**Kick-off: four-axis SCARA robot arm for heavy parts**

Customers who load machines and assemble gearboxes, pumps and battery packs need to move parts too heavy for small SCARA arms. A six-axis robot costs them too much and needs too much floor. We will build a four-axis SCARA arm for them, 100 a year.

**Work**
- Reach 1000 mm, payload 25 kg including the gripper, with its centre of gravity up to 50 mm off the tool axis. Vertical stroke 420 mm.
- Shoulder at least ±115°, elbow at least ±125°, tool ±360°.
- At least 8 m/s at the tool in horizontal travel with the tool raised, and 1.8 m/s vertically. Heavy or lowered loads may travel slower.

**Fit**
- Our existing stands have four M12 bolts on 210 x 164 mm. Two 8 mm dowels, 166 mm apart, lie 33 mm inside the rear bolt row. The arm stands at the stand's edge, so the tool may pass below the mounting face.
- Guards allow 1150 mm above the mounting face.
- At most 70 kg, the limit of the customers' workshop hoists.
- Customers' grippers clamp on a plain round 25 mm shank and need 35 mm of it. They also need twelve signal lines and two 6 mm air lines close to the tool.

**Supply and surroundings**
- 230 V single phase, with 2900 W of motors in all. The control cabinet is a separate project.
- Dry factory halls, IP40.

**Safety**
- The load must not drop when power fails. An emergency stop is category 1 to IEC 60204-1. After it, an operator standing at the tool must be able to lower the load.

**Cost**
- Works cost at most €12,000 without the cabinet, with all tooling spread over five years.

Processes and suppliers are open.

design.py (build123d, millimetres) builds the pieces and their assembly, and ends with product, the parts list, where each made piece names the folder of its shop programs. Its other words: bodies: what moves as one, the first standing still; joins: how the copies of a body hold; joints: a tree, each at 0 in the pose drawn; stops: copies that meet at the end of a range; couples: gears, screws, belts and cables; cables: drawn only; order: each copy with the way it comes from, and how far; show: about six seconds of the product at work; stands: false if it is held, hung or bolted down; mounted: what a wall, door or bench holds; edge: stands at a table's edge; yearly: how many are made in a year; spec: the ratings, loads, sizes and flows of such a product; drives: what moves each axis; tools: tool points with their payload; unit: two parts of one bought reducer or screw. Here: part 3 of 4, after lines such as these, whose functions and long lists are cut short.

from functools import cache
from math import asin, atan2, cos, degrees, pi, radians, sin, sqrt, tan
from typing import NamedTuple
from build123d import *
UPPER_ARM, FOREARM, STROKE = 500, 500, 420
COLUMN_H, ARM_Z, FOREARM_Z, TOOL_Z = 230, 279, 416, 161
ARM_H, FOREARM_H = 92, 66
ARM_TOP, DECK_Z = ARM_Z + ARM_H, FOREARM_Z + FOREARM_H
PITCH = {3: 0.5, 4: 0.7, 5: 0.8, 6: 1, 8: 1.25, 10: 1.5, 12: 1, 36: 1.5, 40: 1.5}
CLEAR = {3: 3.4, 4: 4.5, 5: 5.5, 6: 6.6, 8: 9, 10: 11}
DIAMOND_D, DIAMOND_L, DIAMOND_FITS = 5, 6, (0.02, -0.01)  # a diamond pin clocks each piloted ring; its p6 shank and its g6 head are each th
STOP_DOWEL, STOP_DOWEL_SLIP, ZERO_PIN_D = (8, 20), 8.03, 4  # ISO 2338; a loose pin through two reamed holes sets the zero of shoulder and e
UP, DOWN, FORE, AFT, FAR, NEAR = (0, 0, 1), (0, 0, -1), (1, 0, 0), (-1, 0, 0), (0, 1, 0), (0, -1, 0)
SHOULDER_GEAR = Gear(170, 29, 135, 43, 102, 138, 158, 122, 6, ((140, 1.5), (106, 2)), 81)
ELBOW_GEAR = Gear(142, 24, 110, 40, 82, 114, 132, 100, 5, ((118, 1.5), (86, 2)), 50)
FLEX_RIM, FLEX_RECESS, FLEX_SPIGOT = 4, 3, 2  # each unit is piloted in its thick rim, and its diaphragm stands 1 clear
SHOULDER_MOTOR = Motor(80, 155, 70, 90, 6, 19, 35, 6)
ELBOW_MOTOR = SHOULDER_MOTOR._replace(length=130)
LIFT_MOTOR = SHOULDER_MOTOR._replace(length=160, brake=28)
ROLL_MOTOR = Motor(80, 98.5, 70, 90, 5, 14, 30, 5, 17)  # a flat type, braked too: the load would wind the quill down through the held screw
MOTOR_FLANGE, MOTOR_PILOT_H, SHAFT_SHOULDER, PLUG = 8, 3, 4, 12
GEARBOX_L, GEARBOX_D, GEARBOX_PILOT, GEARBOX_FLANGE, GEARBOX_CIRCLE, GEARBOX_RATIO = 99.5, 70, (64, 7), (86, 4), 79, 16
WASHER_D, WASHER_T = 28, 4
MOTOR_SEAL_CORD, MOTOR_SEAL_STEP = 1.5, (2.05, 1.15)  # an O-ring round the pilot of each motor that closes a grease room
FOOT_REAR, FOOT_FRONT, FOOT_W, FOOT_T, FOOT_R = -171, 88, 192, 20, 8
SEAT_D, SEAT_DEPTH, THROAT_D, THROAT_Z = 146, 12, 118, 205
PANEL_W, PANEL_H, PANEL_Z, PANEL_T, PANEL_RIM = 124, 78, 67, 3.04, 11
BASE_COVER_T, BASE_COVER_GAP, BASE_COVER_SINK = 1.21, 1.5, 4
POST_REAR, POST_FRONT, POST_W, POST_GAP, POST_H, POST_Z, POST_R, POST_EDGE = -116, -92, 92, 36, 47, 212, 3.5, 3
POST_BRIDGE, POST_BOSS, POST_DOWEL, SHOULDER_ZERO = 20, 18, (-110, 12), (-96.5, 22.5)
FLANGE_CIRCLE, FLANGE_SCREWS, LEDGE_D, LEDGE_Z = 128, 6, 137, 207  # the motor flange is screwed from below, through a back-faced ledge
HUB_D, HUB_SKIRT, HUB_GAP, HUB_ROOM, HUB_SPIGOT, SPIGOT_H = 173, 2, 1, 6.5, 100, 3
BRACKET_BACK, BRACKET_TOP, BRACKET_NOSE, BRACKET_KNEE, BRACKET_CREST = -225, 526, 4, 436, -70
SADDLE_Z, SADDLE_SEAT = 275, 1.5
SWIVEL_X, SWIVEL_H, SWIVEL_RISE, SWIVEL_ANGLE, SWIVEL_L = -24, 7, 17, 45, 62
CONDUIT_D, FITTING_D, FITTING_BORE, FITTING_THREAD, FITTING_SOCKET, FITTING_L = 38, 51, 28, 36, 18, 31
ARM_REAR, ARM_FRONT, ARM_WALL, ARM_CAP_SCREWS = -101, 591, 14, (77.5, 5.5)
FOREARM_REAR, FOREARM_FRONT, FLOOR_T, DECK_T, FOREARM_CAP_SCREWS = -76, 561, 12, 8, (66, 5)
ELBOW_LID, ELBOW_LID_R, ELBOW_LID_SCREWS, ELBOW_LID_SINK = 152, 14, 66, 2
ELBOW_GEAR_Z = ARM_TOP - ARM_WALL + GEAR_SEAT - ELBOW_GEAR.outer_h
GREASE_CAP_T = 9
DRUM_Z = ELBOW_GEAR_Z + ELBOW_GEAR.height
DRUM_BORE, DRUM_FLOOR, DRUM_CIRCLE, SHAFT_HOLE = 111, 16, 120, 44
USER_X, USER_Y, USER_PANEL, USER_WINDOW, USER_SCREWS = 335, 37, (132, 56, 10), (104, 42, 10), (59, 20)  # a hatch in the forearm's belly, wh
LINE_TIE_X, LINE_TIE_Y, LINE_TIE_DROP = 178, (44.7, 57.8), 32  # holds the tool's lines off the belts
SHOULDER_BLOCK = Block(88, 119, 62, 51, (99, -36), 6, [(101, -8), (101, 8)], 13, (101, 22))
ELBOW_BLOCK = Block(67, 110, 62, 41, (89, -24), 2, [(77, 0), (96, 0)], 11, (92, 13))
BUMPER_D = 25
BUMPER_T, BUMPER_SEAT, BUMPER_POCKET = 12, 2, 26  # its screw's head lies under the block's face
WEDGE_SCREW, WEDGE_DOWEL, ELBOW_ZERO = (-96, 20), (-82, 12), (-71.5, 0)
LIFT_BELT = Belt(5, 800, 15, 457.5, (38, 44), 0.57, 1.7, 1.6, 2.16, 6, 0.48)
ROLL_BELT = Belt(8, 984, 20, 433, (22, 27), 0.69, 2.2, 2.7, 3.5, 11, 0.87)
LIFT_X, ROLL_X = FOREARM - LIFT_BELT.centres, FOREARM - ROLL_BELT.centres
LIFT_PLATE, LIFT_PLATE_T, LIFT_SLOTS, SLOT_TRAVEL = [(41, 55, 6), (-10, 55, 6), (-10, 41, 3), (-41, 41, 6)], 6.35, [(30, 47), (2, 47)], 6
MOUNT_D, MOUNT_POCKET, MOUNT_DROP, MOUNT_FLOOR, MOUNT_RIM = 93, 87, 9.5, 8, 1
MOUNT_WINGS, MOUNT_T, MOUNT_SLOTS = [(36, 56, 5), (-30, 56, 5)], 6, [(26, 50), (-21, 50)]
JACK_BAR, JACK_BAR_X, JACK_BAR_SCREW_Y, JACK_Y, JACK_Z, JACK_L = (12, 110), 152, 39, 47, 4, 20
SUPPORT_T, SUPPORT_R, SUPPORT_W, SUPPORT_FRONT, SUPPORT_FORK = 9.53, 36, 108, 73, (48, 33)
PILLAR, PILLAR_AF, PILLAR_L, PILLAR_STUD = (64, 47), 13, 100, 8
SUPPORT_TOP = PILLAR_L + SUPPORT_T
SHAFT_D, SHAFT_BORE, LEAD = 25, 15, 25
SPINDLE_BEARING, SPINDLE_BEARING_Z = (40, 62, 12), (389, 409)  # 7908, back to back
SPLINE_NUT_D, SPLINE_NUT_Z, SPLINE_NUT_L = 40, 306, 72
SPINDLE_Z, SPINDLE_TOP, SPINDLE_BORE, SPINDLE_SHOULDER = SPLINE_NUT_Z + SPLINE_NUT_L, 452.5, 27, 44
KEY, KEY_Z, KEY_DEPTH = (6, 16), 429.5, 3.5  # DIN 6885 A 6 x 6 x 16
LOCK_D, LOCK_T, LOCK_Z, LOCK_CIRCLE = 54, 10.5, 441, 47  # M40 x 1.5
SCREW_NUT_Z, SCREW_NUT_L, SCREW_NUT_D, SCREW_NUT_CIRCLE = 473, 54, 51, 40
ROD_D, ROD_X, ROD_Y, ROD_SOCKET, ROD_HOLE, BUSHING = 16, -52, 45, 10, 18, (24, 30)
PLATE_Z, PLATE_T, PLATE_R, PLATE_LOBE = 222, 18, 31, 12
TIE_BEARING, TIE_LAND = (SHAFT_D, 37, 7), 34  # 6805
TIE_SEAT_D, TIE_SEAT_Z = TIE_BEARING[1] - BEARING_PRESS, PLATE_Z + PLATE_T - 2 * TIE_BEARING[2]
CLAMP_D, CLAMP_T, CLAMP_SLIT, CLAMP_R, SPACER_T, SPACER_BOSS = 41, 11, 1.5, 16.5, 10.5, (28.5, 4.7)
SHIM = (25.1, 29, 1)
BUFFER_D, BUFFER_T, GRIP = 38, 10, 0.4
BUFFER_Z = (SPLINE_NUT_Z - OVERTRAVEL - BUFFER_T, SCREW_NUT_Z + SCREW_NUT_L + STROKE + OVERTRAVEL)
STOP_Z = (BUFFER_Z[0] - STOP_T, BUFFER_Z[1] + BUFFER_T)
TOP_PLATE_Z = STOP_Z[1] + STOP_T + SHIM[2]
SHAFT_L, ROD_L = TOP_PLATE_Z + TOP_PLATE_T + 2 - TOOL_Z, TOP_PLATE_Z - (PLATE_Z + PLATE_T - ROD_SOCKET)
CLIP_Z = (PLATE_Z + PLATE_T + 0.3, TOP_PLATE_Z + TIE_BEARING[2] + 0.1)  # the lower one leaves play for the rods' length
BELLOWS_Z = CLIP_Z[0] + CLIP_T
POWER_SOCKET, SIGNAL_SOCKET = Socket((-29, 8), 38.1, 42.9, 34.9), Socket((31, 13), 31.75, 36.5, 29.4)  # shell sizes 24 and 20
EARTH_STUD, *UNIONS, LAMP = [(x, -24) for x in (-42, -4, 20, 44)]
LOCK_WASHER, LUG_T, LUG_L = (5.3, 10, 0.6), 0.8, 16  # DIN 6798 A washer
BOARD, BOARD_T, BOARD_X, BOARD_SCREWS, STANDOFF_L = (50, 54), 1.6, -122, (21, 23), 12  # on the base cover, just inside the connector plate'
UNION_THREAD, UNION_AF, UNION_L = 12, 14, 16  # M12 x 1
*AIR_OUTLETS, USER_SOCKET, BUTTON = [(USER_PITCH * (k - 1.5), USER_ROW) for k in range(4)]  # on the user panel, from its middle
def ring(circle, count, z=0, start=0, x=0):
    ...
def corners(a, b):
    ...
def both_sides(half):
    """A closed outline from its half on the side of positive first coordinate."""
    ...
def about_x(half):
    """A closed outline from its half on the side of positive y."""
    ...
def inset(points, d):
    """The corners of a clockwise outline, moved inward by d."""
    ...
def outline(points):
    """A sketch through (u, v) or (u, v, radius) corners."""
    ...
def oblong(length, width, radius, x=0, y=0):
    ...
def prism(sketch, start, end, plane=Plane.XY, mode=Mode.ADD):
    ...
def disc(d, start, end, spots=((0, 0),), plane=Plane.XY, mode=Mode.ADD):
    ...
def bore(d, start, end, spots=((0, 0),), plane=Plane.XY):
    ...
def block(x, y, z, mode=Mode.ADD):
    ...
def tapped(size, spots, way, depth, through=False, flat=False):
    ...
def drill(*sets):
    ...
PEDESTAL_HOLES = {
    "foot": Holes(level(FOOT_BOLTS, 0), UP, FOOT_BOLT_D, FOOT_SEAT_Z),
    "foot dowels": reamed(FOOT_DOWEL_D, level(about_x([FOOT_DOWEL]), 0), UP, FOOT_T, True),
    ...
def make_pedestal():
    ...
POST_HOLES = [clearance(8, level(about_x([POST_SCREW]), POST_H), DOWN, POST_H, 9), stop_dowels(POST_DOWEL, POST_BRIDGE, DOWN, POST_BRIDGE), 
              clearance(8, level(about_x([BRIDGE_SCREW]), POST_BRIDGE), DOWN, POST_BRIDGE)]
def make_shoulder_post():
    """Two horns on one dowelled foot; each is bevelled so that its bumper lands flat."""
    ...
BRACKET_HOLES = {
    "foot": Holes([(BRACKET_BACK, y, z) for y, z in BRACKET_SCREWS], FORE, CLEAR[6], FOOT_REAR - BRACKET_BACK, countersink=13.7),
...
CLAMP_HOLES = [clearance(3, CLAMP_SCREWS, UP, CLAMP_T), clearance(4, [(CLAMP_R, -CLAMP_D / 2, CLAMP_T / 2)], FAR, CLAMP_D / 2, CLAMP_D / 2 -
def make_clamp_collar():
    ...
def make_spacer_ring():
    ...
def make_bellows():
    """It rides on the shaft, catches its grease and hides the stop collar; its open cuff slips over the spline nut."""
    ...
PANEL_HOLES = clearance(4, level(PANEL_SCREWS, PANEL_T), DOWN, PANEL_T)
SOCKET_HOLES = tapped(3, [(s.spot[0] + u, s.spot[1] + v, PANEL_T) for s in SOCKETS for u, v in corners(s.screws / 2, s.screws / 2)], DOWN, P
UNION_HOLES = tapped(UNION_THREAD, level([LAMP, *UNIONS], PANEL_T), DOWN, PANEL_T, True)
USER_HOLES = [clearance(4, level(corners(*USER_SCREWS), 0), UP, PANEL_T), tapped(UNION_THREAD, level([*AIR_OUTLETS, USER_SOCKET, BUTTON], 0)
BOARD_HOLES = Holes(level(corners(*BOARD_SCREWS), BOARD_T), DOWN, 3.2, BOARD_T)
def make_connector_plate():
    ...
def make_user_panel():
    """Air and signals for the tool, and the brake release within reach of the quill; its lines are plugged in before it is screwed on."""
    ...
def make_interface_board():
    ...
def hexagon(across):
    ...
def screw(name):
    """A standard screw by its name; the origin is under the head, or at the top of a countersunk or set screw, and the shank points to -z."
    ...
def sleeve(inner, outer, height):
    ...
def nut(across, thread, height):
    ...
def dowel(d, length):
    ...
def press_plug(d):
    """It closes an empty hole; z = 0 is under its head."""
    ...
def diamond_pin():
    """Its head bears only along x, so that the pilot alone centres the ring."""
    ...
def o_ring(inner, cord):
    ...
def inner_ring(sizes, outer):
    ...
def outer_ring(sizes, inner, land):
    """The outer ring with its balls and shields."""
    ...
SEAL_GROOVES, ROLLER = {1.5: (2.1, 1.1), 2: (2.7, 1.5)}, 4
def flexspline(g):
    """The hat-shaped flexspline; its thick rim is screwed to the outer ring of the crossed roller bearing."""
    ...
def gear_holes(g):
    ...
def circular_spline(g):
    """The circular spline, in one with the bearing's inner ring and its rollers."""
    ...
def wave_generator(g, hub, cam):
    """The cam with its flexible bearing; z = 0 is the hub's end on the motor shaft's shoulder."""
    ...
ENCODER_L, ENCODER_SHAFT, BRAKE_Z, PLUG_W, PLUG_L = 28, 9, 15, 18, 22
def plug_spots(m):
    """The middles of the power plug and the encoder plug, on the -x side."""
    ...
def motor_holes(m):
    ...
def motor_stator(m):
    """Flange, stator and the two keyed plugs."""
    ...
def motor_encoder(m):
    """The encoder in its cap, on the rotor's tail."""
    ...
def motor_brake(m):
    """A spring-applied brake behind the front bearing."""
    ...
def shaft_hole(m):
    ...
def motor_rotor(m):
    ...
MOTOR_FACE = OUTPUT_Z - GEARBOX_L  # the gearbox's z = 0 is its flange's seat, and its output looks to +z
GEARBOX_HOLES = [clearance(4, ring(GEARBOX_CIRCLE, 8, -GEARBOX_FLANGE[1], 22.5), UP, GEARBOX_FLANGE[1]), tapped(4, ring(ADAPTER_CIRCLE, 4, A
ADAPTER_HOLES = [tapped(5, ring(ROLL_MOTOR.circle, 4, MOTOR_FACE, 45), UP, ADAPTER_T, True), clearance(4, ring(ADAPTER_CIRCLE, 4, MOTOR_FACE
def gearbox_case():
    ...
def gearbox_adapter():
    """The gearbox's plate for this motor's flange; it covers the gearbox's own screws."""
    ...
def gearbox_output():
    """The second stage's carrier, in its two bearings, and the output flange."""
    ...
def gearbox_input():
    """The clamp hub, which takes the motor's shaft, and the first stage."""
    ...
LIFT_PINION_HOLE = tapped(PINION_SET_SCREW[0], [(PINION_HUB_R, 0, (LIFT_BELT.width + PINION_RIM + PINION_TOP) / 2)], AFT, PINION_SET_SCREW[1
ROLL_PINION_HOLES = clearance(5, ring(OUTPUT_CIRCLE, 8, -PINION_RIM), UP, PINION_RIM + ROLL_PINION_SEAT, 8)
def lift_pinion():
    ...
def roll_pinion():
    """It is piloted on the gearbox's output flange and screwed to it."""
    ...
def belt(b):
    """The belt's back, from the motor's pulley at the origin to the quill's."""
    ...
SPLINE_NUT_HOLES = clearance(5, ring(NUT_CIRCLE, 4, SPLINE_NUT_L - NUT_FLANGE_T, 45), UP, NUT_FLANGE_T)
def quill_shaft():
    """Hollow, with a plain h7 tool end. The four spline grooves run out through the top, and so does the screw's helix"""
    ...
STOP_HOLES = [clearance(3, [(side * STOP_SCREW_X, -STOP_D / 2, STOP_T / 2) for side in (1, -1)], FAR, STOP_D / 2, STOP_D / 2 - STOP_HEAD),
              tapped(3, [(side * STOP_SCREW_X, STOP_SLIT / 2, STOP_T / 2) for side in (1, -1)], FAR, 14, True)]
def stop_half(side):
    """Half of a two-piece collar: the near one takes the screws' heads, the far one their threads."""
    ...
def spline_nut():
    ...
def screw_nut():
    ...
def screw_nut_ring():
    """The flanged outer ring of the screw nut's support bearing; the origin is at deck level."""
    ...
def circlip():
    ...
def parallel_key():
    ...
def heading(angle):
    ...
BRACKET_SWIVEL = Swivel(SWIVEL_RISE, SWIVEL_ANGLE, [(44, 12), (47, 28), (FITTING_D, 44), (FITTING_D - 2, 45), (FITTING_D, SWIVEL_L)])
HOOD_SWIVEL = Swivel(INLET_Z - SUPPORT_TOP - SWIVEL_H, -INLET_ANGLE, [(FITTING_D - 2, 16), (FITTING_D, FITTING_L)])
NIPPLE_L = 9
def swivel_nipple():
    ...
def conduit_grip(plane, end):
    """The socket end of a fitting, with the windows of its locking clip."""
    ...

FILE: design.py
def swivel_elbow(s):
    with BuildPart() as part:
        disc(FITTING_BORE + 2, -SWIVEL_H - 2, 0.1)
        disc(FITTING_BORE + 7, 2 - SWIVEL_H, 4 - SWIVEL_H)
        disc(FITTING_D, 0.1, 2)
        disc(44, 2, s.rise)
        with Locations((0, 0, s.rise)):
            Sphere(22.4, -30, 90, align=None)
        for (_, start), (d, end) in zip([(0, 0), *s.steps], s.steps):
            disc(d, start, end, plane=s.leg)
        bore(FITTING_BORE, -SWIVEL_H - 2, s.rise)
        with Locations((0, 0, s.rise)):
            Sphere(FITTING_BORE / 2 + 3, mode=Mode.SUBTRACT)
        conduit_grip(s.leg, s.length)
    return part.part


PILLAR_HOLE = tapped(8, [(0, 0, PILLAR_L)], DOWN, 16)


def pillar():
    with BuildPart() as part:
        prism(hexagon(PILLAR_AF), 0, PILLAR_L)
        disc(PILLAR_HOLE.d, -PILLAR_STUD, 0)
        drill(PILLAR_HOLE)
    return part.part


def grease_plug():
    with BuildPart() as part:
        disc(FITTING_THREAD, -NIPPLE_L, 0)
        disc(44, 0, 5)
        prism(hexagon(17), -3, 5, mode=Mode.SUBTRACT)
    return part.part


def bumper():
    return turned_piece([(CLEAR[5] / 2, 0), (BUMPER_D / 2, 0), (BUMPER_D / 2, BUMPER_T, 1), (5.5, BUMPER_T), (5.5, BUMPER_SEAT), (CLEAR[5] / 2, BUMPER_SEAT)])


TIE_LOOP = [(6, 4.8, 1), (13.8, 15.5, 13), (13.8, 34.7, 13.5)]
LINE_TIE_LOOP = [((LINE_TIE_Y[1] - LINE_TIE_Y[0]) / 2, z, r) for z, r in ((-LINE_TIE_DROP, 3), (0, 0.1))]


def tie_saddle():
    """The harness runs along x, and the tie through the tunnel over the screw's head."""
    with BuildPart() as part:
        prism(oblong(16, 11, 1), 0, 6.8)
        block((-TIE_W / 2 - 0.2, TIE_W / 2 + 0.2), (-6, 6), (3.3, TIE_LOOP[0][1]), Mode.SUBTRACT)
        bore(6.2, SADDLE_SEAT, 6.8)
        bore(3.7, 0, SADDLE_SEAT)
    return part.part


def cable_tie(half):
    loop, top = both_sides(half)[::-1], half[-1][1]
    with BuildPart() as part:
        prism(outline(inset(loop, -TIE_T)), -TIE_W / 2, TIE_W / 2, Plane.YZ)
        prism(outline(loop), -TIE_W / 2, TIE_W / 2, Plane.YZ, Mode.SUBTRACT)
        block((-4, 4), (-3, 3), (top, top + 3.8))
    return part.part


SOCKET_BACK, SOCKET_T = 14, 3


def panel_socket(s):
    with BuildPart() as part:
        prism(oblong(s.flange, s.flange, 3), 0, SOCKET_T)
        disc(s.d, -SOCKET_BACK, 18)
        bore(s.d - 5, 6, 18)
        block((-1, 1), (s.d / 2 - 4, s.d / 2 - 1), (6, 18))
        bore(CLEAR[3], 0, SOCKET_T, corners(s.screws / 2, s.screws / 2))
    return part.part


def ring_terminal():
    """The origin is under the ring; the crimped barrel points to +x."""
    with BuildPart() as part:
        add(sleeve(*LOCK_WASHER[:2], LUG_T))
        block((4, LUG_L), (-2, 2), (0, LUG_T))
        block((8, LUG_L), (-2, 2), (0, 4))
    return part.part


def screw_in_part(outside, passage=0, floor=-UNION_L):
    """A union, a lamp or a socket that screws into a wall; z = 0 is the wall's outer face."""
    with BuildPart() as part:
        disc(UNION_THREAD, -UNION_L, outside)
        prism(hexagon(UNION_AF), 0, 4)
        if passage:
            bore(passage, floor, outside)
    return part.part


def guarded_button():
    """Its face lies 3 under the rim of its guard."""
    with BuildPart() as part:
        disc(UNION_THREAD, -UNION_L, 0)
        prism(hexagon(19), 0, 3)
        disc(19, 3, 7)
        bore(16, 4, 7)
    return part.part


# ================================================================ places
FLIP = Rot(180, 0, 0)
AT_ARM, AT_FOREARM, AT_DECK = Pos(0, 0, ARM_Z), Pos(UPPER_ARM, 0, FOREARM_Z), Pos(UPPER_ARM, 0, DECK_Z)
REACH = UPPER_ARM + FOREARM
AT_FLANGE, AT_SHOULDER_GEAR = Pos(0, 0, COLUMN_H - SEAT_DEPTH), Pos(0, 0, COLUMN_H)
AT_ELBOW_GEAR, AT_DRUM = Pos(UPPER_ARM, 0, ELBOW_GEAR_Z), Pos(UPPER_ARM, 0, DRUM_Z)
AT_ELBOW_MOTOR = AT_DRUM * Pos(0, 0, DRUM_FLOOR) * Rot(0, 180, 0)
AT_LIFT_PLATE, AT_MOUNT = AT_DECK * Pos(LIFT_X, 0, 0), AT_DECK * Pos(ROLL_X, 0, 0)
AT_LIFT_MOTOR, AT_GEARBOX = AT_LIFT_PLATE * Pos(0, 0, LIFT_PLATE_T) * FLIP, AT_MOUNT * Pos(0, 0, -MOUNT_DROP) * FLIP
AT_ROLL_MOTOR = AT_GEARBOX * Pos(0, 0, MOTOR_FACE)
AT_LIFT_BELT, AT_ROLL_BELT = Pos(UPPER_ARM + LIFT_X, 0, LIFT_BELT.z), Pos(UPPER_ARM + ROLL_X, 0, ROLL_BELT.z)
AT_JACK_BAR, AT_SUPPORT, AT_USER = AT_DECK * Pos(JACK_BAR_X, 0, 0), AT_DECK * Pos(0, 0, PILLAR_L), AT_FOREARM * Pos(USER_X, USER_Y, 0)
AT_PANEL = Plane((FOOT_REAR, 0, PANEL_Z), x_dir=NEAR, z_dir=AFT).location
AT_BASE_COVER = Pos(0, 0, BASE_COVER_SINK - BASE_COVER_T)
AT_BOARD = AT_BASE_COVER * Pos(BOARD_X, 0, STANDOFF_L) * Rot(0, 0, 180)
AT_EARTH = AT_PANEL * Pos(*EARTH_STUD, 0) * FLIP
AT_SWIVEL, AT_INLET = Pos(SWIVEL_X, 0, BRACKET_TOP + SWIVEL_H), AT_DECK * Pos(0, 0, SUPPORT_TOP + SWIVEL_H)
AT_POST = Pos(0, 0, POST_Z)
AT_SADDLE = Plane(BRACKET_HOLES["saddle"].spots[0], x_dir=UP, z_dir=AFT).location
AT_WEDGE, AT_LID, AT_ELBOW_LID = Pos(UPPER_ARM, 0, ARM_TOP), Pos(0, 0, ARM_TOP), AT_ARM * Pos(UPPER_ARM, 0, ELBOW_LID_SINK) * FLIP
SHOULDER_HUB_L, ELBOW_HUB_L = 36, 33
AT_WASHERS = [at * Pos(0, 0, SHAFT_SHOULDER + hub) for at, hub in ((AT_FLANGE, SHOULDER_HUB_L), (AT_ELBOW_MOTOR, ELBOW_HUB_L))]
CLAMP_Z = TIE_SEAT_Z - SPACER_T - CLAMP_T


def on_quill(z):
    return Pos(REACH, 0, z)


def caps(at, rear, front):
    return [at * Plane((x, 0, 0), x_dir=across, z_dir=way).location for x, across, way in ((rear, NEAR, AFT), (front, FAR, FORE))]


def on_face(spots, z=PANEL_T):
    return [AT_PANEL * Pos(x, y, z) for x, y in spots]


def bumpers(at, b):
    return [at * holes.seats[0] for holes in block_holes(b)[2:]]


def heads(pieces, holes, lift=0):
    """Where the screws sit in these holes of the pieces at these places."""
    return [at * seat * Pos(0, 0, lift) for at in (pieces if isinstance(pieces, list) else [pieces]) for seat in holes.seats]


def places(at, spots, z):
    return [at * Pos(p[0], p[1], z) for p in spots]


def on_belly(*spots):
    return [at * FLIP for at in places(AT_USER, spots, 0)]


AT_ARM_CAPS, AT_FOREARM_CAPS = caps(AT_ARM, ARM_REAR, ARM_FRONT), caps(AT_FOREARM, FOREARM_REAR, FOREARM_FRONT)
AT_STOPS = [on_quill(z) for z in STOP_Z]
AT_BUMPERS = bumpers(AT_ARM, SHOULDER_BLOCK) + bumpers(AT_FOREARM, ELBOW_BLOCK)

AT_SLOTS = places(AT_MOUNT, about_x(MOUNT_SLOTS), MOUNT_T) + places(AT_LIFT_PLATE, about_x(LIFT_SLOTS), LIFT_PLATE_T)
AT_SEALS = [at * Pos(0, 0, face + way * SEAL_GROOVES[cord][1] / 2) for at, g in ((AT_SHOULDER_GEAR, SHOULDER_GEAR), (AT_ELBOW_GEAR, ELBOW_GEAR)) for (_, cord), face, way in zip(g.seals, (0, g.height), (1, -1))]
AT_GEAR_DOWELS = [*heads(Location(), PEDESTAL_HOLES["gear dowel"], -DIAMOND_L), heads(AT_ARM, HUB_HOLES[1], DIAMOND_L - HUB_WEB)[0] * FLIP, *heads(AT_ARM, HUB_HOLES[2], -DIAMOND_L),
                  *heads(AT_ARM, ARM_HOLES["gear dowel"], -DIAMOND_L), *heads(AT_DRUM, DRUM_HOLES[4], -DIAMOND_L), *heads(AT_DRUM, DRUM_HOLES[3], -DIAMOND_L)]
AT_STOP_DOWELS = [place for at, holes in ((Location(), PEDESTAL_HOLES["post dowels"]), (AT_ARM, block_holes(SHOULDER_BLOCK)[1]), (AT_WEDGE, WEDGE_HOLES[2]), (AT_FOREARM, block_holes(ELBOW_BLOCK)[1])) for place in heads(at, holes, -STOP_DOWEL[1] / 2)]
JACK_OUT = ROLL_X + MOUNT_WINGS[0][0] + JACK_L - (JACK_BAR_X + JACK_BAR[0] / 2)
TIE_BEARING_Z = (TIE_SEAT_Z, PLATE_Z + PLATE_T - TIE_BEARING[2], TOP_PLATE_Z)

# Each kind of screw: its standard, the body that it moves with, and its places
SCREWS = {
    "Shoulder motor screw": ("ISO4762 M6x16", "base", heads(AT_FLANGE, motor_holes(SHOULDER_MOTOR))),
    "Motor flange screw": ("ISO4762 M4x20", "base", heads(AT_FLANGE, FLANGE_HOLES[0], COLUMN_H - SEAT_DEPTH - LEDGE_Z)),
    "Shoulder gear screw": ("ISO4762 M6x40", "base", heads(AT_SHOULDER_GEAR, gear_holes(SHOULDER_GEAR)[0])),
    "Shoulder shaft screw, thread lock": ("ISO4762 M6x20", "shoulder rotor", [AT_WASHERS[0] * Pos(0, 0, WASHER_T)]),
    "Post screw": ("ISO4762 M8x55", "base", heads(AT_POST, POST_HOLES[0])),
    "Post bridge screw": ("ISO4762 M8x40", "base", heads(AT_POST, POST_HOLES[3])),
    "Saddle screw": ("ISO7380 M3x6", "base", [AT_SADDLE * Pos(0, 0, SADDLE_SEAT)]),
    "Bracket screw": ("ISO10642 M6x65", "base", heads(Location(), BRACKET_HOLES["foot"], -0.12)),
    "Bracket cover screw": ("ISO7380 M3x6", "base", COVER_HOLES[0].seats + COVER_HOLES[1].seats),
    "Base cover screw": ("ISO7380 M3x6", "base", heads(AT_BASE_COVER, BASE_COVER_HOLES)),
    "Panel screw": ("ISO7380 M4x10", "base", heads(AT_PANEL, PANEL_HOLES)),
    "Earth screw": ("ISO7380 M4x10", "base", heads(Location(), PEDESTAL_HOLES["earth"])),
    "Socket screw": ("ISO7380 M3x6", "base", heads(AT_PANEL, SOCKET_HOLES, SOCKET_T)),
    "Board screw": ("ISO7380 M3x6", "base", heads(AT_BOARD, BOARD_HOLES)),
    "Arm screw": ("ISO4762 M6x30", "upper arm", heads(AT_ARM * Pos(0, 0, ARM_WALL), HUB_HOLES[0])),
    "Shoulder block screw": ("ISO4762 M8x50", "upper arm", heads(AT_ARM, block_holes(SHOULDER_BLOCK)[0])),
    "Shoulder bumper screw": ("ISO7380 M5x8", "upper arm", [at * Pos(0, 0, BUMPER_SEAT) for at in AT_BUMPERS[:2]]),
    "Elbow gear screw": ("ISO4762 M5x40", "upper arm", heads(AT_ELBOW_GEAR, GREASE_CAP_HOLES)),
    "Elbow post screw": ("ISO4762 M8x40", "upper arm", heads(AT_WEDGE, WEDGE_HOLES[0])),
    "Lid screw": ("ISO10642 M4x20", "upper arm", heads(AT_LID, LID_HOLES, -0.12)),
    "Elbow lid screw": ("ISO7380 M4x10", "upper arm", heads(AT_ELBOW_LID, ELBOW_LID_HOLES)),
    "Arm cap screw": ("ISO7380 M4x10", "upper arm", heads(AT_ARM_CAPS, ARM_CAP_HOLES)),
    "Drum screw": ("ISO4762 M5x20", "forearm", heads(AT_DRUM, DRUM_HOLES[0])),
    "Forearm screw": ("ISO4762 M5x20", "forearm", [AT_FOREARM * Pos(x, y, FLOOR_T) for x, y, _ in DRUM_SCREWS]),
    "Elbow motor screw": ("ISO4762 M6x16", "forearm", heads(AT_ELBOW_MOTOR, motor_holes(ELBOW_MOTOR))),
    "Elbow shaft screw, thread lock": ("ISO4762 M6x20", "elbow rotor", [AT_WASHERS[1] * Pos(0, 0, WASHER_T)]),
    "Elbow block screw": ("ISO4762 M8x40", "forearm", heads(AT_FOREARM, block_holes(ELBOW_BLOCK)[0])),
    "Elbow bumper screw": ("ISO7380 M5x8", "forearm", [at * Pos(0, 0, BUMPER_SEAT) for at in AT_BUMPERS[2:]]),
    "Collar screw": ("ISO7380 M4x20", "forearm", heads(on_quill(FOREARM_Z + FLOOR_T), COLLAR_HOLES)),
    "Lock ring screw, thread lock": ("ISO4762 M3x10", "spindle", heads(on_quill(LOCK_Z), LOCK_HOLES[1])),
    "Spline nut screw, thread lock": ("ISO4762 M5x16", "spindle", heads(on_quill(SPLINE_NUT_Z), SPLINE_NUT_HOLES)),
    "Nut ring screw": ("ISO4762 M4x30", "forearm", heads(on_quill(DECK_Z), HOUSING_HOLES[0])),
    "Housing screw": ("ISO4762 M5x30", "forearm", heads(on_quill(DECK_Z), HOUSING_HOLES[1])),
    "Lift pulley screw, thread lock": ("ISO4762 M5x20", "screw nut", heads(on_quill(LIFT_PULLEY_Z), LIFT_PULLEY_HOLES)),
    "Lift motor screw": ("ISO4762 M6x14", "forearm", heads(AT_LIFT_MOTOR, motor_holes(LIFT_MOTOR))),
    "Lift set screw, thread lock": ("ISO4026 M5x6", "lift rotor", heads(AT_LIFT_BELT, LIFT_PINION_HOLE)),
    "Gearbox screw": ("ISO4762 M4x12", "forearm", heads(AT_GEARBOX, GEARBOX_HOLES[0])),
    "Adapter screw": ("ISO4762 M4x12", "forearm", heads(AT_GEARBOX, ADAPTER_HOLES[1])),
    "Roll motor screw": ("ISO4762 M5x16", "forearm", heads(AT_ROLL_MOTOR, motor_holes(ROLL_MOTOR))),
    "Roll pulley screw, thread lock": ("ISO4762 M5x20", "gearbox output", heads(AT_ROLL_BELT, ROLL_PINION_HOLES)),
    "Tension screw": ("ISO4762 M5x16", "forearm", [at * Pos(0, 0, 1) for at in AT_SLOTS]),
    "Jack bar screw": ("ISO4762 M6x20", "forearm", heads(AT_JACK_BAR, JACK_HOLES[0])),
    "Jack screw, thread lock": (f"ISO4026 M5x{JACK_L}", "forearm", heads(AT_JACK_BAR, JACK_HOLES[1], JACK_OUT)),
    "Support screw": ("ISO4762 M8x20", "forearm", heads(AT_SUPPORT, SUPPORT_HOLES[0])),
    "User panel screw": ("ISO7380 M4x12", "forearm", heads(AT_USER, USER_HOLES[0])),
    "Hood screw": ("ISO4762 M3x16", "forearm", heads(AT_DECK, HOOD_HOLES)),
    "Tower screw": ("ISO4762 M3x16", "forearm", heads(on_quill(DECK_Z), TOWER_HOLES[0])),
    "Tab screw": ("ISO7380 M3x10", "forearm", heads(on_quill(DECK_Z), TOWER_HOLES[1])),
    "Forearm cap screw": ("ISO7380 M4x10", "forearm", heads(AT_FOREARM_CAPS, FOREARM_CAP_HOLES)),
    "Lower rod screw, thread lock": ("ISO4762 M10x25", "carriage", heads(on_quill(PLATE_Z), PLATE_HOLES)),
    "Upper rod screw, thread lock": ("ISO4762 M6x20", "carriage", heads(on_quill(TOP_PLATE_Z), TOP_PLATE_HOLES)),
    "Clamp screw, thread lock": ("ISO4762 M4x12", "quill", heads(on_quill(CLAMP_Z), CLAMP_HOLES[1])),
    "Stop screw, thread lock": ("ISO4762 M3x12", "quill", heads(AT_STOPS, STOP_HOLES[0])),
    "Spacer screw, thread lock": ("ISO4762 M3x16", "quill", heads(on_quill(CLAMP_Z), CLAMP_HOLES[0])),
}


def screws(name):
    standard, _, seats = SCREWS[name]
    return copies(screw(standard), seats)


def copies(shape, spots):
    return [at * shape for at in spots]


if __name__ == "__main__":
    assembly = Compound(children=[
        Location() * make_pedestal(),  # Pedestal-1
        AT_BASE_COVER * make_base_cover(),  # Base cover-1
        AT_POST * make_shoulder_post(),  # Shoulder post-1
        Location() * make_cable_bracket(),  # Cable bracket-1
        Location() * make_bracket_cover(),  # Bracket cover-1
        AT_SADDLE * tie_saddle(),  # Tie saddle-1
        AT_SADDLE * cable_tie(TIE_LOOP),  # Cable tie-1
        AT_PANEL * make_connector_plate(),  # Connector plate-1
        AT_BOARD * make_interface_board(),  # Interface board-1
        *copies(sleeve(3, 4.2, STANDOFF_L), places(AT_BASE_COVER, STANDOFF_HOLES.spots, 0)),  # Standoff
        AT_EARTH * sleeve(*LOCK_WASHER),  # Lock washer-1
        AT_EARTH * Pos(0, 0, LOCK_WASHER[2]) * ring_terminal(),  # Earth lug-1
        AT_EARTH * Pos(0, 0, -PANEL_T) * turned_piece([(0, 0), (2.5, 0), (2.5, 10, 0.6), (0, 10)]),  # Earth stud-1
        AT_EARTH * Pos(0, 0, LOCK_WASHER[2] + LUG_T) * nut(8, 5, 4.7),  # Earth nut-1
        on_face([POWER_SOCKET.spot])[0] * panel_socket(POWER_SOCKET),  # Power socket-1
        on_face([SIGNAL_SOCKET.spot])[0] * panel_socket(SIGNAL_SOCKET),  # Signal socket-1
        on_face([LAMP])[0] * screw_in_part(7),  # Brake lamp-1
        *copies(screw_in_part(9, 6.2), on_face(UNIONS)),  # Air inlet
        Pos(SWIVEL_X, 0, BRACKET_TOP) * swivel_nipple(),  # Swivel nipple-1
        AT_SWIVEL * swivel_elbow(BRACKET_SWIVEL),  # Swivel elbow-1
        AT_FLANGE * make_motor_flange(),  # Motor flange-1
        AT_FLANGE * motor_stator(SHOULDER_MOTOR),  # Shoulder motor-1
        AT_FLANGE * motor_encoder(SHOULDER_MOTOR),  # Shoulder encoder-1
        AT_FLANGE * motor_rotor(SHOULDER_MOTOR),  # Shoulder rotor-1
        AT_SHOULDER_GEAR * flexspline(SHOULDER_GEAR),  # Shoulder flexspline-1
        AT_SHOULDER_GEAR * circular_spline(SHOULDER_GEAR),  # Shoulder circular spline-1
        AT_FLANGE * Pos(0, 0, SHAFT_SHOULDER) * wave_generator(SHOULDER_GEAR, SHOULDER_HUB_L, (32, 48)),  # Shoulder wave generator-1
        *copies(make_shaft_washer(), AT_WASHERS),  # Shaft washer
        *[at * Pos(0, 0, MOTOR_SEAL_STEP[1] / 2) * o_ring(SHOULDER_MOTOR.pilot, MOTOR_SEAL_CORD) for at in (AT_FLANGE, AT_ELBOW_MOTOR)],  # Motor seal
        AT_SEALS[0] * o_ring(*SHOULDER_GEAR.seals[0]),  # Flange seal-1
        AT_SEALS[1] * o_ring(*SHOULDER_GEAR.seals[1]),  # Hub seal-1
        AT_ARM * make_shoulder_hub(),  # Shoulder hub-1
        AT_ARM * make_upper_arm(),  # Upper arm-1
        *copies(make_arm_cap(), AT_ARM_CAPS),  # Arm cap
        AT_LID * make_shoulder_lid(),  # Shoulder lid-1
        AT_ELBOW_LID * make_elbow_lid(),  # Elbow lid-1
        AT_ARM * make_shoulder_block(),  # Shoulder block-1
        AT_WEDGE * make_elbow_post(),  # Elbow post-1
        *copies(bumper(), AT_BUMPERS),  # Bumper
        *copies(dowel(*STOP_DOWEL), AT_STOP_DOWELS),  # Stop dowel
        *copies(diamond_pin(), AT_GEAR_DOWELS),  # Gear dowel
        *copies(press_plug(ZERO_PIN_D), [AT_ARM * Pos(*SHOULDER_ZERO, ARM_WALL), AT_FOREARM * Pos(*ELBOW_ZERO, FLOOR_T)]),  # Pin plug
        AT_ELBOW_GEAR * flexspline(ELBOW_GEAR),  # Elbow flexspline-1
        AT_ELBOW_GEAR * circular_spline(ELBOW_GEAR),  # Elbow circular spline-1
        AT_ELBOW_MOTOR * Pos(0, 0, SHAFT_SHOULDER) * wave_generator(ELBOW_GEAR, ELBOW_HUB_L, (15, 31)),  # Elbow wave generator-1
        AT_SEALS[2] * o_ring(*ELBOW_GEAR.seals[0]),  # Cap seal-1
        AT_SEALS[3] * o_ring(*ELBOW_GEAR.seals[1]),  # Drum seal-1
        AT_ELBOW_GEAR * make_grease_cap(),  # Grease cap-1
        *copies(grease_plug(), [AT_ELBOW_GEAR * Pos(0, 0, -GREASE_CAP_T) * FLIP, AT_ARM * Pos(0, 0, SPIGOT_H)]),  # Grease plug
        AT_DRUM * make_elbow_drum(),  # Elbow drum-1
        AT_ELBOW_MOTOR * motor_stator(ELBOW_MOTOR),  # Elbow motor-1
        AT_ELBOW_MOTOR * motor_encoder(ELBOW_MOTOR),  # Elbow encoder-1
        AT_ELBOW_MOTOR * motor_rotor(ELBOW_MOTOR),  # Elbow rotor-1
        AT_FOREARM * make_forearm(),  # Forearm-1
        *copies(make_forearm_cap(), AT_FOREARM_CAPS),  # Forearm cap
        AT_FOREARM * make_elbow_block(),  # Elbow block-1
        AT_USER * make_user_panel(),  # User panel-1
        *copies(screw_in_part(6, 6.2), on_belly(*AIR_OUTLETS)),  # Air outlet
        on_belly(USER_SOCKET)[0] * screw_in_part(7, 8.3, 0),  # User socket-1
        on_belly(BUTTON)[0] * guarded_button(),  # Brake release button-1
        AT_DECK * Pos(LINE_TIE_X, sum(LINE_TIE_Y) / 2, 0) * cable_tie(LINE_TIE_LOOP),  # Line tie-1
        AT_LIFT_PLATE * make_lift_motor_plate(),  # Lift motor plate-1
        AT_LIFT_MOTOR * motor_stator(LIFT_MOTOR),  # Lift motor-1
        AT_LIFT_MOTOR * motor_brake(LIFT_MOTOR),  # Lift brake-1
        AT_LIFT_MOTOR * motor_encoder(LIFT_MOTOR),  # Lift encoder-1
        AT_LIFT_MOTOR * motor_rotor(LIFT_MOTOR),  # Lift rotor-1
        AT_LIFT_BELT * lift_pinion(),  # Lift motor pulley-1
        AT_LIFT_BELT * belt(LIFT_BELT),  # Lift belt-1
        AT_MOUNT * make_roll_motor_mount(),  # Roll motor mount-1
        AT_GEARBOX * gearbox_case(),  # Gearbox-1
        AT_GEARBOX * gearbox_adapter(),  # Gearbox adapter-1
        AT_GEARBOX * gearbox_output(),  # Gearbox output-1
        AT_GEARBOX * gearbox_input(),  # Gearbox input-1
        AT_ROLL_MOTOR * motor_stator(ROLL_MOTOR),  # Roll motor-1
        AT_ROLL_MOTOR * motor_brake(ROLL_MOTOR),  # Roll brake-1
        AT_ROLL_MOTOR * motor_encoder(ROLL_MOTOR),  # Roll encoder-1
        AT_ROLL_MOTOR * motor_rotor(ROLL_MOTOR),  # Roll rotor-1
        AT_ROLL_BELT * roll_pinion(),  # Roll motor pulley-1
        AT_ROLL_BELT * belt(ROLL_BELT),  # Roll belt-1
        *copies(sleeve(5.3, 10, 1), AT_SLOTS),  # Tension washer
        AT_JACK_BAR * make_jack_bar(),  # Jack bar-1
        *copies(pillar(), places(AT_DECK, about_x([PILLAR]), 0)),  # Support pillar
        AT_SUPPORT * make_conduit_support(),  # Conduit support-1
        AT_SUPPORT * Pos(0, 0, SUPPORT_T) * swivel_nipple(),  # Hood nipple-1
        AT_INLET * swivel_elbow(HOOD_SWIVEL),  # Hood fitting-1
        AT_DECK * make_hood(),  # Hood-1
        on_quill(DECK_Z) * make_tower(),  # Tower-1
        on_quill(FOREARM_Z) * make_quill_collar(),  # Quill collar-1
        *copies(inner_ring(SPINDLE_BEARING, 49), map(on_quill, SPINDLE_BEARING_Z)),  # Spindle bearing inner ring
        *copies(outer_ring(SPINDLE_BEARING, 49.2, 55), map(on_quill, SPINDLE_BEARING_Z)),  # Spindle bearing outer ring
        on_quill(SPINDLE_BEARING_Z[0] + BEARING_W) * make_bearing_spacer(),  # Bearing spacer-1
        on_quill(SPINDLE_Z) * make_spindle(),  # Spindle-1
        on_quill(KEY_Z) * Pos(BEARING_BORE / 2 - KEY_DEPTH, 0, 0) * parallel_key(),  # Spindle key-1
        on_quill(ROLL_PULLEY_Z) * make_roll_pulley(),  # Roll pulley-1
        on_quill(LOCK_Z) * make_lock_ring(),  # Lock ring-1
        on_quill(SPLINE_NUT_Z) * spline_nut(),  # Spline nut-1
        on_quill(DECK_Z) * make_nut_housing(),  # Nut housing-1
        on_quill(DECK_Z) * screw_nut_ring(),  # Screw nut ring-1
        on_quill(SCREW_NUT_Z) * screw_nut(),  # Screw nut-1
        on_quill(LIFT_PULLEY_Z) * make_lift_pulley(),  # Lift pulley-1
        *copies(sleeve(ROD_D + 0.04, *BUSHING), [on_quill(DECK_Z) * Pos(x, y, 0) for x, y in RODS]),  # Rod bushing
        on_quill(TOOL_Z) * quill_shaft(),  # Quill-1
        on_quill(TOOL_Z + SHAFT_L) * press_plug(SHAFT_BORE),  # Bore plug-1
        on_quill(BELLOWS_Z) * make_bellows(),  # Bellows-1
        *copies(circlip(), map(on_quill, CLIP_Z)),  # Circlip
        on_quill(PLATE_Z) * make_tie_plate(),  # Tie plate-1
        on_quill(TOP_PLATE_Z) * make_upper_tie_plate(),  # Upper tie plate-1
        *copies(inner_ring(TIE_BEARING, 28.8), map(on_quill, TIE_BEARING_Z)),  # Tie bearing inner ring
        *copies(outer_ring(TIE_BEARING, 29, 33), map(on_quill, TIE_BEARING_Z)),  # Tie bearing outer ring
        *copies(make_guide_rod(), [on_quill(TOP_PLATE_Z - ROD_L) * Pos(x, y, 0) for x, y in RODS]),  # Guide rod
        on_quill(CLAMP_Z) * make_clamp_collar(),  # Clamp collar-1
        on_quill(TIE_SEAT_Z - SPACER_T) * make_spacer_ring(),  # Spacer ring-1
        *copies(sleeve(SHAFT_D - GRIP, BUFFER_D, BUFFER_T), map(on_quill, BUFFER_Z)),  # Stroke buffer
        *copies(stop_half(1), AT_STOPS),  # Stop collar
        *copies(stop_half(-1), AT_STOPS),  # Stop collar cap
        on_quill(TOP_PLATE_Z - SHIM[2]) * sleeve(*SHIM),  # Shim ring-1
        *screws("Shoulder motor screw"),  # Shoulder motor screw
        *screws("Motor flange screw"),  # Motor flange screw
        *screws("Shoulder gear screw"),  # Shoulder gear screw
        *screws("Shoulder shaft screw, thread lock"),  # Shoulder shaft screw, thread lock
        *screws("Post screw"),  # Post screw
        *screws("Post bridge screw"),  # Post bridge screw
        *screws("Saddle screw"),  # Saddle screw
        *screws("Bracket screw"),  # Bracket screw
        *screws("Bracket cover screw"),  # Bracket cover screw
        *screws("Base cover screw"),  # Base cover screw
        *screws("Panel screw"),  # Panel screw
        *screws("Earth screw"),  # Earth screw
        *screws("Socket screw"),  # Socket screw
        *screws("Board screw"),  # Board screw
        *screws("Arm screw"),  # Arm screw
        *screws("Shoulder block screw"),  # Shoulder block screw
        *screws("Shoulder bumper screw"),  # Shoulder bumper screw
        *screws("Elbow gear screw"),  # Elbow gear screw
        *screws("Elbow post screw"),  # Elbow post screw
        *screws("Lid screw"),  # Lid screw
        *screws("Elbow lid screw"),  # Elbow lid screw
        *screws("Arm cap screw"),  # Arm cap screw
        *screws("Drum screw"),  # Drum screw
        *screws("Forearm screw"),  # Forearm screw
        *screws("Elbow motor screw"),  # Elbow motor screw
        *screws("Elbow shaft screw, thread lock"),  # Elbow shaft screw, thread lock
        *screws("Elbow block screw"),  # Elbow block screw
        *screws("Elbow bumper screw"),  # Elbow bumper screw
        *screws("Collar screw"),  # Collar screw
        *screws("Lock ring screw, thread lock"),  # Lock ring screw, thread lock
        *screws("Spline nut screw, thread lock"),  # Spline nut screw, thread lock
        *screws("Nut ring screw"),  # Nut ring screw
        *screws("Housing screw"),  # Housing screw
        *screws("Lift pulley screw, thread lock"),  # Lift pulley screw, thread lock
        *screws("Lift motor screw"),  # Lift motor screw
        *screws("Lift set screw, thread lock"),  # Lift set screw, thread lock
        *screws("Gearbox screw"),  # Gearbox screw
        *screws("Adapter screw"),  # Adapter screw
        *screws("Roll motor screw"),  # Roll motor screw
        *screws("Roll pulley screw, thread lock"),  # Roll pulley screw, thread lock
        *screws("Tension screw"),  # Tension screw
        *screws("Jack bar screw"),  # Jack bar screw
        *screws("Jack screw, thread lock"),  # Jack screw, thread lock
        *screws("Support screw"),  # Support screw
        *screws("User panel screw"),  # User panel screw
        *screws("Hood screw"),  # Hood screw
        *screws("Tower screw"),  # Tower screw
        *screws("Tab screw"),  # Tab screw
        *screws("Forearm cap screw"),  # Forearm cap screw
        *screws("Lower rod screw, thread lock"),  # Lower rod screw, thread lock
        *screws("Upper rod screw, thread lock"),  # Upper rod screw, thread lock
        *screws("Clamp screw, thread lock"),  # Clamp screw, thread lock
        *screws("Stop screw, thread lock"),  # Stop screw, thread lock
        *screws("Spacer screw, thread lock"),  # Spacer screw, thread lock
    ])

# ================================================================ cables
def point(body, at, spot, way):
    """A cable's point and heading, given in the frame of a place."""
    p = (at * Pos(*spot)).position
    return [body, [round(v, 1) for v in p], [round(v, 3) for v in ((at * Pos(*(Vector(spot) + Vector(way).normalized()))).position - p)]]


def along(body, x, z, angle, lane=(0, 0)):
    """A point of the harness in the robot's middle plane; a lane lies to the left of its heading, and along y."""
    return point(body, Location(), (x - lane[0] * sin(radians(angle)), lane[1], z + lane[0] * cos(radians(angle))), heading(angle))


def in_fitting(body, at, z, way, lane):
    return point(body, at, (-way * lane[0], lane[1], z), (0, 0, way))


def conduit_run(lane=(0, 0)):
    """Both fittings swivel about upright axes, so the arch keeps its shape and goes with the upper arm."""
    start, end = AT_SWIVEL * BRACKET_SWIVEL.leg.location, AT_INLET * HOOD_SWIVEL.leg.location
    return [in_fitting("swivel", start, SWIVEL_L - FITTING_SOCKET + 1, 1, lane), in_fitting("swivel", start, SWIVEL_L + 5, 1, lane),
            *[along("upper arm", x, z, angle, lane) for x, z, angle in CONDUIT_ARCH],
            in_fitting("hood swivel", end, FITTING_L + 3, -1, lane), in_fitting("hood swivel", end, FITTING_L - FITTING_SOCKET + 1, -1, lane)]


CONDUIT_ARCH = [(149, 693, 29), (262, 729, 1), (365, 712, -16), (459, 676, -28)]
BRACKET_WAY = [(-150, 168, 180), (-170, 168, 180), (-203, 201, 90), (-203, 222, 90), (-206.8, SADDLE_Z - 12, 90), (-206.8, 394, 90), (-186, 428, 31), (-105, 479, 31)]
LANES = [*[p[:2] for p in ring(20.6, 10)], (0, 0)]


def harness(d, finish, start, lane, end, beside=0):
    """From the pedestal round to its window, up the bracket, over the conduit and into the hood."""
    lane, y = (LANES[lane][0], LANES[lane][1] + beside), start[-1][1][1]
    climb = [in_base(-106 - lane[0], (y + lane[1]) / 2, 122, (0, -y / 100, 1)), *[along("base", x, z, angle, lane) for x, z, angle in BRACKET_WAY]]
    knee = [along("base", -57, 489, 0, (0.7 * lane[0], 1.3 * lane[1])), *[in_fitting("base", AT_SWIVEL, z, 1, lane) for z in (-SWIVEL_H - NIPPLE_L, 4)], in_fitting("swivel", AT_SWIVEL * BRACKET_SWIVEL.leg.location, SWIVEL_RISE - 4, 1, lane)]
    nipple = [in_fitting("forearm", AT_INLET, z, -1, lane) for z in (8, -SWIVEL_H - NIPPLE_L)]
    return cable(d, finish, [*start, *climb, *knee, *conduit_run(lane), *nipple, *end])


def from_panel(spot, depth, across=(0, 0)):
    return point("base", AT_PANEL, (spot[0] + across[0], spot[1] + across[1], PANEL_T - depth), DOWN)


def at_plug(body, at, m, which, end, way, across=0):
    """The end of a motor's plug that looks to its encoder (-1) or to its flange (1)."""
    x, y, z = plug_spots(m)[which]
    return point(body, at, (x, y + across, z + end * PLUG_L / 2), (0, 0, way))


def to_plug(body, at, m, which, end=-1, across=0):
    return at_plug(body, at, m, which, end, -end, across)


def cable(d, finish, through):
    return {"d": d, "finish": finish, "through": through}


def in_base(x, y, z, way):
    return point("base", Location(), (x, y, z), way)


def in_hood(x, y, z, way):
    return point("forearm", AT_DECK, (x, y, z), way)


def on_board(x, y, way):
    return point("base", AT_BOARD, (x, y, BOARD_T), way)


def over_to_lift(side, z, which, across=0):
    """Inside a pillar, round the gearbox under its adapter, and up between the two motors into the lift motor's plug."""
    plug = to_plug("forearm", AT_LIFT_MOTOR, LIFT_MOTOR, which, 1, across)
    x, y = plug[1][0] - UPPER_ARM, plug[1][1]
    return [in_hood(PILLAR[0] - 8, side * 32, z, (1, side * 0.2, -0.3)), in_hood(ROLL_X + 6, side * 41, z - 16, FORE), in_hood(x, y, z + 20, UP), plug]


def up_into_roll(y, which):
    return [in_hood(35, y, 76, (1, y / 30, 0)), to_plug("forearm", AT_ROLL_MOTOR, ROLL_MOTOR, which, 1)]


def brake_link():
    """From the lift motor's plug, round the roll motor's encoder, to its plug."""
    return [at_plug("forearm", AT_LIFT_MOTOR, LIFT_MOTOR, 0, -1, -1), in_hood(140, -29, 150, (-1, -0.8, 0)), in_hood(ROLL_X, -37, 150, AFT), in_hood(73, -27, 150, (-1, 0.7, -0.1)), to_plug("forearm", AT_ROLL_MOTOR, ROLL_MOTOR, 0)]


def to_user_panel(outer, upper, spot, beside=0):
    """Down beside the elbow motor, under the roll drive's mount and through the line tie."""
    x, y, run = 10 + 12 * upper, 45 + 7 * outer + beside, (48 + 6.5 * outer + beside, 3.3 - LINE_TIE_DROP + 6.4 * upper)
    return [in_hood(x, y, 42, DOWN), in_hood(x, y, run[1] + 26, DOWN), in_hood(x + 26, y, run[1], FORE), *[in_hood(on, *run, FORE) for on in (110, USER_X + spot[0] - (FOREARM_H - UNION_L + run[1]))],
            point("forearm", AT_USER, (spot[0], spot[1] + beside, UNION_L), DOWN)]


POWER, SIGNAL, BRAKE, AIR = "orange rubber", "grey rubber", "black rubber", "blue plastic"
POWER_PINS = [from_panel(POWER_SOCKET.spot, SOCKET_BACK, pin) for pin in corners(6, 6)]
SIGNAL_PINS = [from_panel(SIGNAL_SOCKET.spot, SOCKET_BACK, pin) for pin in ring(16, 6)]
EARTH_WAY = [((-21, -14, -24), (1, -1, 0)), ((-15, -22, -13), (0, -0.2, 1))]
CABLES = [
    cable(CONDUIT_D, "#2b2b2b plastic", conduit_run()),
    cable(8, POWER, [POWER_PINS[2], in_base(-80, 23, 67, FORE), to_plug("base", AT_FLANGE, SHOULDER_MOTOR, 0)]),
    cable(5.5, SIGNAL, [SIGNAL_PINS[5], in_base(-76, -21, 66, FORE), to_plug("base", AT_FLANGE, SHOULDER_MOTOR, 1)]),
    harness(7, POWER, [POWER_PINS[3]], 10, [in_hood(44, 18, 46, (0.15, 0, -1)), to_plug("forearm", AT_ELBOW_MOTOR, ELBOW_MOTOR, 0)]),
    harness(5.5, SIGNAL, [SIGNAL_PINS[0]], 9, [in_hood(44, -18, 46, (0.15, 0, -1)), to_plug("forearm", AT_ELBOW_MOTOR, ELBOW_MOTOR, 1)]),
    harness(7, POWER, [POWER_PINS[1]], 8, over_to_lift(-1, 46, 0, 3)),
    harness(5.5, SIGNAL, [SIGNAL_PINS[2]], 2, over_to_lift(1, 46, 1)),
    harness(4, BRAKE, [on_board(18, -11.5, UP), in_base(-122, 14, 62, (1, 0, 1.5))], 7, over_to_lift(-1, 39, 0, -3.5)),
    cable(4, BRAKE, brake_link()),
    harness(7, POWER, [POWER_PINS[0]], 0, up_into_roll(-9, 0)),
    harness(5.5, SIGNAL, [SIGNAL_PINS[1]], 1, up_into_roll(12, 1)),
    harness(6, AIR, [from_panel(UNIONS[0], UNION_L)], 6, to_user_panel(0, 0, AIR_OUTLETS[0])),
    harness(6, AIR, [from_panel(UNIONS[1], UNION_L)], 5, to_user_panel(1, 0, AIR_OUTLETS[1])),
    harness(5.5, SIGNAL, [SIGNAL_PINS[3]], 3, to_user_panel(0, 1, USER_SOCKET)),
    *[harness(2, finish, [on_board(10 + pole, 18, UP), in_base(-120, pole - 11, 56, (1, 0, 2))], 4, to_user_panel(1, 1, BUTTON, pole), pole) for pole, finish in ((1, "red rubber"), (-1, "white rubber"))],
    cable(3.5, SIGNAL, [SIGNAL_PINS[4], in_base(-112, -8, 56, (0.2, 1, -1)), on_board(-8, -16, DOWN)]),
    *[cable(1.6, finish, [from_panel(LAMP, UNION_L, (0, pole)), in_base(-126, -33, 40 + pole, (1, 1, -0.5)), on_board(1.25 * pole - 9, 18, DOWN)]) for pole, finish in ((1, "red rubber"), (-1, "black rubber"))],
    cable(3, "green yellow rubber", [from_panel(POWER_SOCKET.spot, SOCKET_BACK, (0, -13)), *[point("base", AT_PANEL, *p) for p in EARTH_WAY], point("base", AT_EARTH, (LUG_L, 0, 2.6), AFT)]),
]


# ================================================================ product
GREY, WHITE = "#a9adb8 paint", "#f4f4f6 plastic"


def made(folder, material, finish, **more):
    return {"folder": folder, "material": material, "finish": finish, **more}


def threads(*sets):
    return [{"male": False, "d": h.d, "pitch": PITCH[h.d], "from": list(p), "to": list(Vector(p) + Vector(h.way) * h.depth)} for h in sets for p in h.spots]


def fine_thread(male, d, start, end):
    return [{"male": male, "d": d, "pitch": PITCH[d], "from": [0, 0, start], "to": [0, 0, end]}]


def bought(name, material, finish, grams, *holes, **more):
    return {"bought": name, "material": material, "finish": finish, "grams": grams, **({"threads": threads(*holes)} if holes else {}), **more}


def gear_pieces(joint, g, name, grams):
    return {f"{joint} flexspline": bought(name, "steel", "stainless steel", grams[0]), f"{joint} circular spline": bought(name, "steel", "steel", grams[1], gear_holes(g)[1]), f"{joint} wave generator": bought(name, "steel", "steel", grams[2])}


def motor_pieces(joint, m, name, grams):
    safe = "" if m.brake else "safety-rated "  # the drives watch the speeds of shoulder and elbow, whose motors have no brakes
    name += f", 6000 rpm at most, oil seal, thermal protector, {safe}23-bit multi-turn absolute encoder"
    brake = {f"{joint} brake": bought(name, "steel", "zinc steel", grams[3])} if m.brake else {}
    return {f"{joint} motor": bought(name, "aluminium", "black paint", grams[0]), f"{joint} rotor": bought(name, "steel", "steel", grams[1], shaft_hole(m)), f"{joint} encoder": bought(name, "PA6", "black plastic", grams[2]), **brake}


def every(name, count=None):
    return [f"{name}-{k + 1}" for k in range(count or len(SCREWS[name][2]))]


def one(*names):
    return [f"{name}-1" for name in names]


def put(names, way=None, travel=0, **more):
    names = one(names) if isinstance(names, str) and not names.startswith("@") else [names] if isinstance(names, str) else names
    return {"put": names, **({"from": list(way), "travel": travel} if way else {}), **more}


def drive_in(name, first=0, count=None, beside=0):
    """Screws that go in the same way, each along its axis."""
    standard, _, seats = SCREWS[name]
    way = Plane(seats[first]).z_dir
    return put(every(name)[first:first + count if count else None], [round(v, 4) for v in way], int(standard.split("x")[1]) + 10 + beside)


def group(name, *steps):
    return {"group": name, "steps": list(steps)}


def hinge(name, on, moves, x, z, **more):
    return {"name": name, "type": "hinge", "on": on, "moves": moves, "at": [x, 0, z], "axis": list(UP), **more}


def gear(joint):
    return one(f"{joint} flexspline", f"{joint} circular spline", f"{joint} wave generator")


def motor(joint, *more):
    return one(*[f"{joint} {part}" for part in ("motor", "rotor", "encoder", *more)])


def bearing(name, k):
    return [f"{name} bearing inner ring-{k}", f"{name} bearing outer ring-{k}"]


SPLINE = "high-speed ball screw spline 2525, hollow, with rotary screw nut for 5200 rpm and flanged spline nut"
GEAR_TYPE = f"with crossed roller bearing and solid-hub wave generator, bore {SHOULDER_MOTOR.shaft_d} H7 with keyway {SHOULDER_MOTOR.key}"
GEARBOX = f"precision planetary gearbox size 064 with output flange, two stages, {GEARBOX_RATIO}:1, backlash under 2 arcmin, 39 N m, 62 N m peak, 2400 N radial, 140 N m tilting, {GEARBOX_L} long with its motor adapter"
SWIVEL, INLET_SWIVEL = "swivel conduit fitting 45 deg, M36 x 1.5", "swivel conduit fitting 30 deg, M36 x 1.5, with a cable grip in its nipple"
STOP_COLLAR = "two-piece shaft collar 22 x 40 x 8"
UNION = fine_thread(True, UNION_THREAD, 0, -UNION_L)
BEARING_7908, AL = "angular contact ball bearing 7908, 40 x 62 x 12", "aluminium 6061-T6"
BODIES = {
    "base": one("Pedestal"),
    "shoulder rotor": one("Shoulder rotor", "Shoulder wave generator", "Shaft washer"),
    "swivel": one("Swivel elbow"),
    "hood swivel": one("Hood fitting"),
    "upper arm": [*one("Upper arm", "Shoulder circular spline", "Hub seal", "Shoulder hub", "Shoulder lid", "Elbow lid", "Shoulder block", "Elbow post", "Elbow flexspline", "Cap seal", "Grease cap", "Pin plug"), *every("Grease plug", 2), *every("Arm cap", 2), *every("Bumper", 2),
                  *every("Gear dowel", 4)[1:], *every("Stop dowel", 6)[2:]],
    "elbow rotor": [*one("Elbow rotor", "Elbow wave generator"), "Shaft washer-2"],
    "forearm": [*one("Forearm", "Elbow circular spline", "Drum seal", "Elbow drum", "Elbow motor", "Elbow encoder", "Elbow block", "Lift motor plate", "Lift motor", "Lift brake", "Lift encoder", "Lift belt", "Roll motor mount", "Gearbox", "Gearbox adapter",
                     "Roll motor", "Roll brake", "Roll encoder", "Roll belt", "Jack bar", "Conduit support", "Hood nipple", "User panel", "User socket", "Brake release button", "Line tie", "Hood", "Tower", "Quill collar", "Nut housing", "Screw nut ring"), "Motor seal-2", "Pin plug-2",
                *every("Forearm cap", 2), *every("Bumper", 4)[2:], *every("Air outlet", 2), *every("Tension washer", 8), *every("Support pillar", 2), *every("Spindle bearing outer ring", 2), *every("Rod bushing", 2),
                *every("Gear dowel", 6)[4:], *every("Stop dowel", 8)[6:]],
    "lift rotor": one("Lift rotor", "Lift motor pulley"),
    "screw nut": one("Screw nut", "Lift pulley"),
    "roll rotor": one("Roll rotor", "Gearbox input"),
    "gearbox output": one("Gearbox output", "Roll motor pulley"),
    "spindle": [*one("Spindle", "Bearing spacer", "Spindle key", "Roll pulley", "Lock ring", "Spline nut"), *every("Spindle bearing inner ring", 2)],
    "carriage": [*one("Tie plate", "Upper tie plate"), *every("Guide rod", 2), *every("Tie bearing outer ring", 3)],
    "quill": [*one("Quill", "Bore plug", "Bellows", "Spacer ring", "Clamp collar", "Shim ring"), *every("Circlip", 2), *every("Stroke buffer", 2), *every("Stop collar", 2), *every("Stop collar cap", 2), *every("Tie bearing inner ring", 3)],
}

product = {
    "name": "Four-axis SCARA robot arm, 1000 mm reach, 25 kg",
    "yearly": 100,
    "pieces": {
        "Pedestal": made("pedestal", "aluminium A356", GREY),
        "Base cover": made("base_cover", "steel DC01", "zinc steel"),
        "Cable bracket": made("cable_bracket", "aluminium A356", GREY, threads=threads(BRACKET_HOLES["swivel"])),
        "Bracket cover": made("bracket_cover", "aluminium 5052-H32", GREY),
        "Connector plate": made("connector_plate", "steel DC01", "zinc steel", threads=threads(UNION_HOLES)),
        "Interface board": made("interface_board", "FR4", "green plastic"),
        "Shoulder post": made("shoulder_post", AL, GREY),
        "Motor flange": made("motor_flange", AL, "aluminium"),
        "Shaft washer": made("shaft_washer", "steel C45", "blackened steel"),
        "Shoulder hub": made("shoulder_hub", AL, GREY, threads=fine_thread(False, FITTING_THREAD, -HUB_WEB, SPIGOT_H)),
        "Upper arm": made("upper_arm", "aluminium 6063-T6", GREY),
        "Arm cap": made("arm_cap", "aluminium 5052-H32", GREY),
        "Shoulder lid": made("shoulder_lid", AL, GREY),
        "Elbow lid": made("elbow_lid", "aluminium 5052-H32", GREY),
        "Shoulder block": made("shoulder_block", AL, GREY),
        "Elbow block": made("elbow_block", AL, GREY),
        "Elbow post": made("elbow_post", AL, GREY),
        "Grease cap": made("grease_cap", AL, "aluminium", threads=fine_thread(False, FITTING_THREAD, -GREASE_CAP_T, FLEX_SPIGOT)),
        "Elbow drum": made("elbow_drum", AL, GREY),
        "Forearm": made("forearm", "aluminium 6063-T6", GREY),
        "User panel": made("user_panel", "aluminium 5052-H32", GREY, threads=threads(USER_HOLES[1])),
        "Forearm cap": made("forearm_cap", "aluminium 5052-H32", GREY),
        "Lift motor plate": made("lift_motor_plate", "mild steel S235", "zinc steel"),
        "Roll motor mount": made("roll_motor_mount", AL, "aluminium"),
        "Jack bar": made("jack_bar", "steel C45", "blackened steel"),
        "Conduit support": made("conduit_support", "aluminium 5052-H32", "aluminium", threads=threads(SUPPORT_HOLES[1])),
        "Hood": made("hood", "PC-ABS V0", WHITE),
        "Tower": made("tower", "PC-ABS V0", WHITE),
        "Quill collar": made("quill_collar", AL, GREY),
        "Spindle": made("spindle", "alloy steel 42CrMo4", "blackened steel", threads=fine_thread(True, BEARING_BORE, LOCK_Z - SPINDLE_Z - 0.5, SPINDLE_L)),
        "Bearing spacer": made("bearing_spacer", "steel C45", "steel"),
        "Lock ring": made("lock_ring", "steel C45", "blackened steel", threads=fine_thread(False, BEARING_BORE, 0, LOCK_T)),
        "Roll pulley": made("roll_pulley", "steel C45", "blackened steel"),
        "Lift pulley": made("lift_pulley", "aluminium 7075-T6", "aluminium"),
        "Nut housing": made("nut_housing", AL, "aluminium"),
        "Tie plate": made("tie_plate", AL, "aluminium"),
        "Upper tie plate": made("upper_tie_plate", AL, "aluminium"),
        "Guide rod": made("guide_rod", "hardened shaft steel", "steel"),
        "Clamp collar": made("clamp_collar", "stainless steel 303", "stainless steel"),
        "Spacer ring": made("spacer_ring", "stainless steel 303", "stainless steel"),
        "Bellows": made("bellows", "rubber NBR", "#8b909c rubber"),
        **gear_pieces("Shoulder", SHOULDER_GEAR, f"strain wave reducer size 40, 80:1, {GEAR_TYPE} (SHG-40-80-2SO)", (2100, 2400, 900)),
        **gear_pieces("Elbow", ELBOW_GEAR, f"strain wave reducer size 32, 50:1, {GEAR_TYPE} (SHG-32-50-2SO)", (1200, 1350, 550)),
        **motor_pieces("Shoulder", SHOULDER_MOTOR, "AC servo motor 1000 W 230 V, 3.18 N m, 3000 rpm", (2180, 900, 120)),
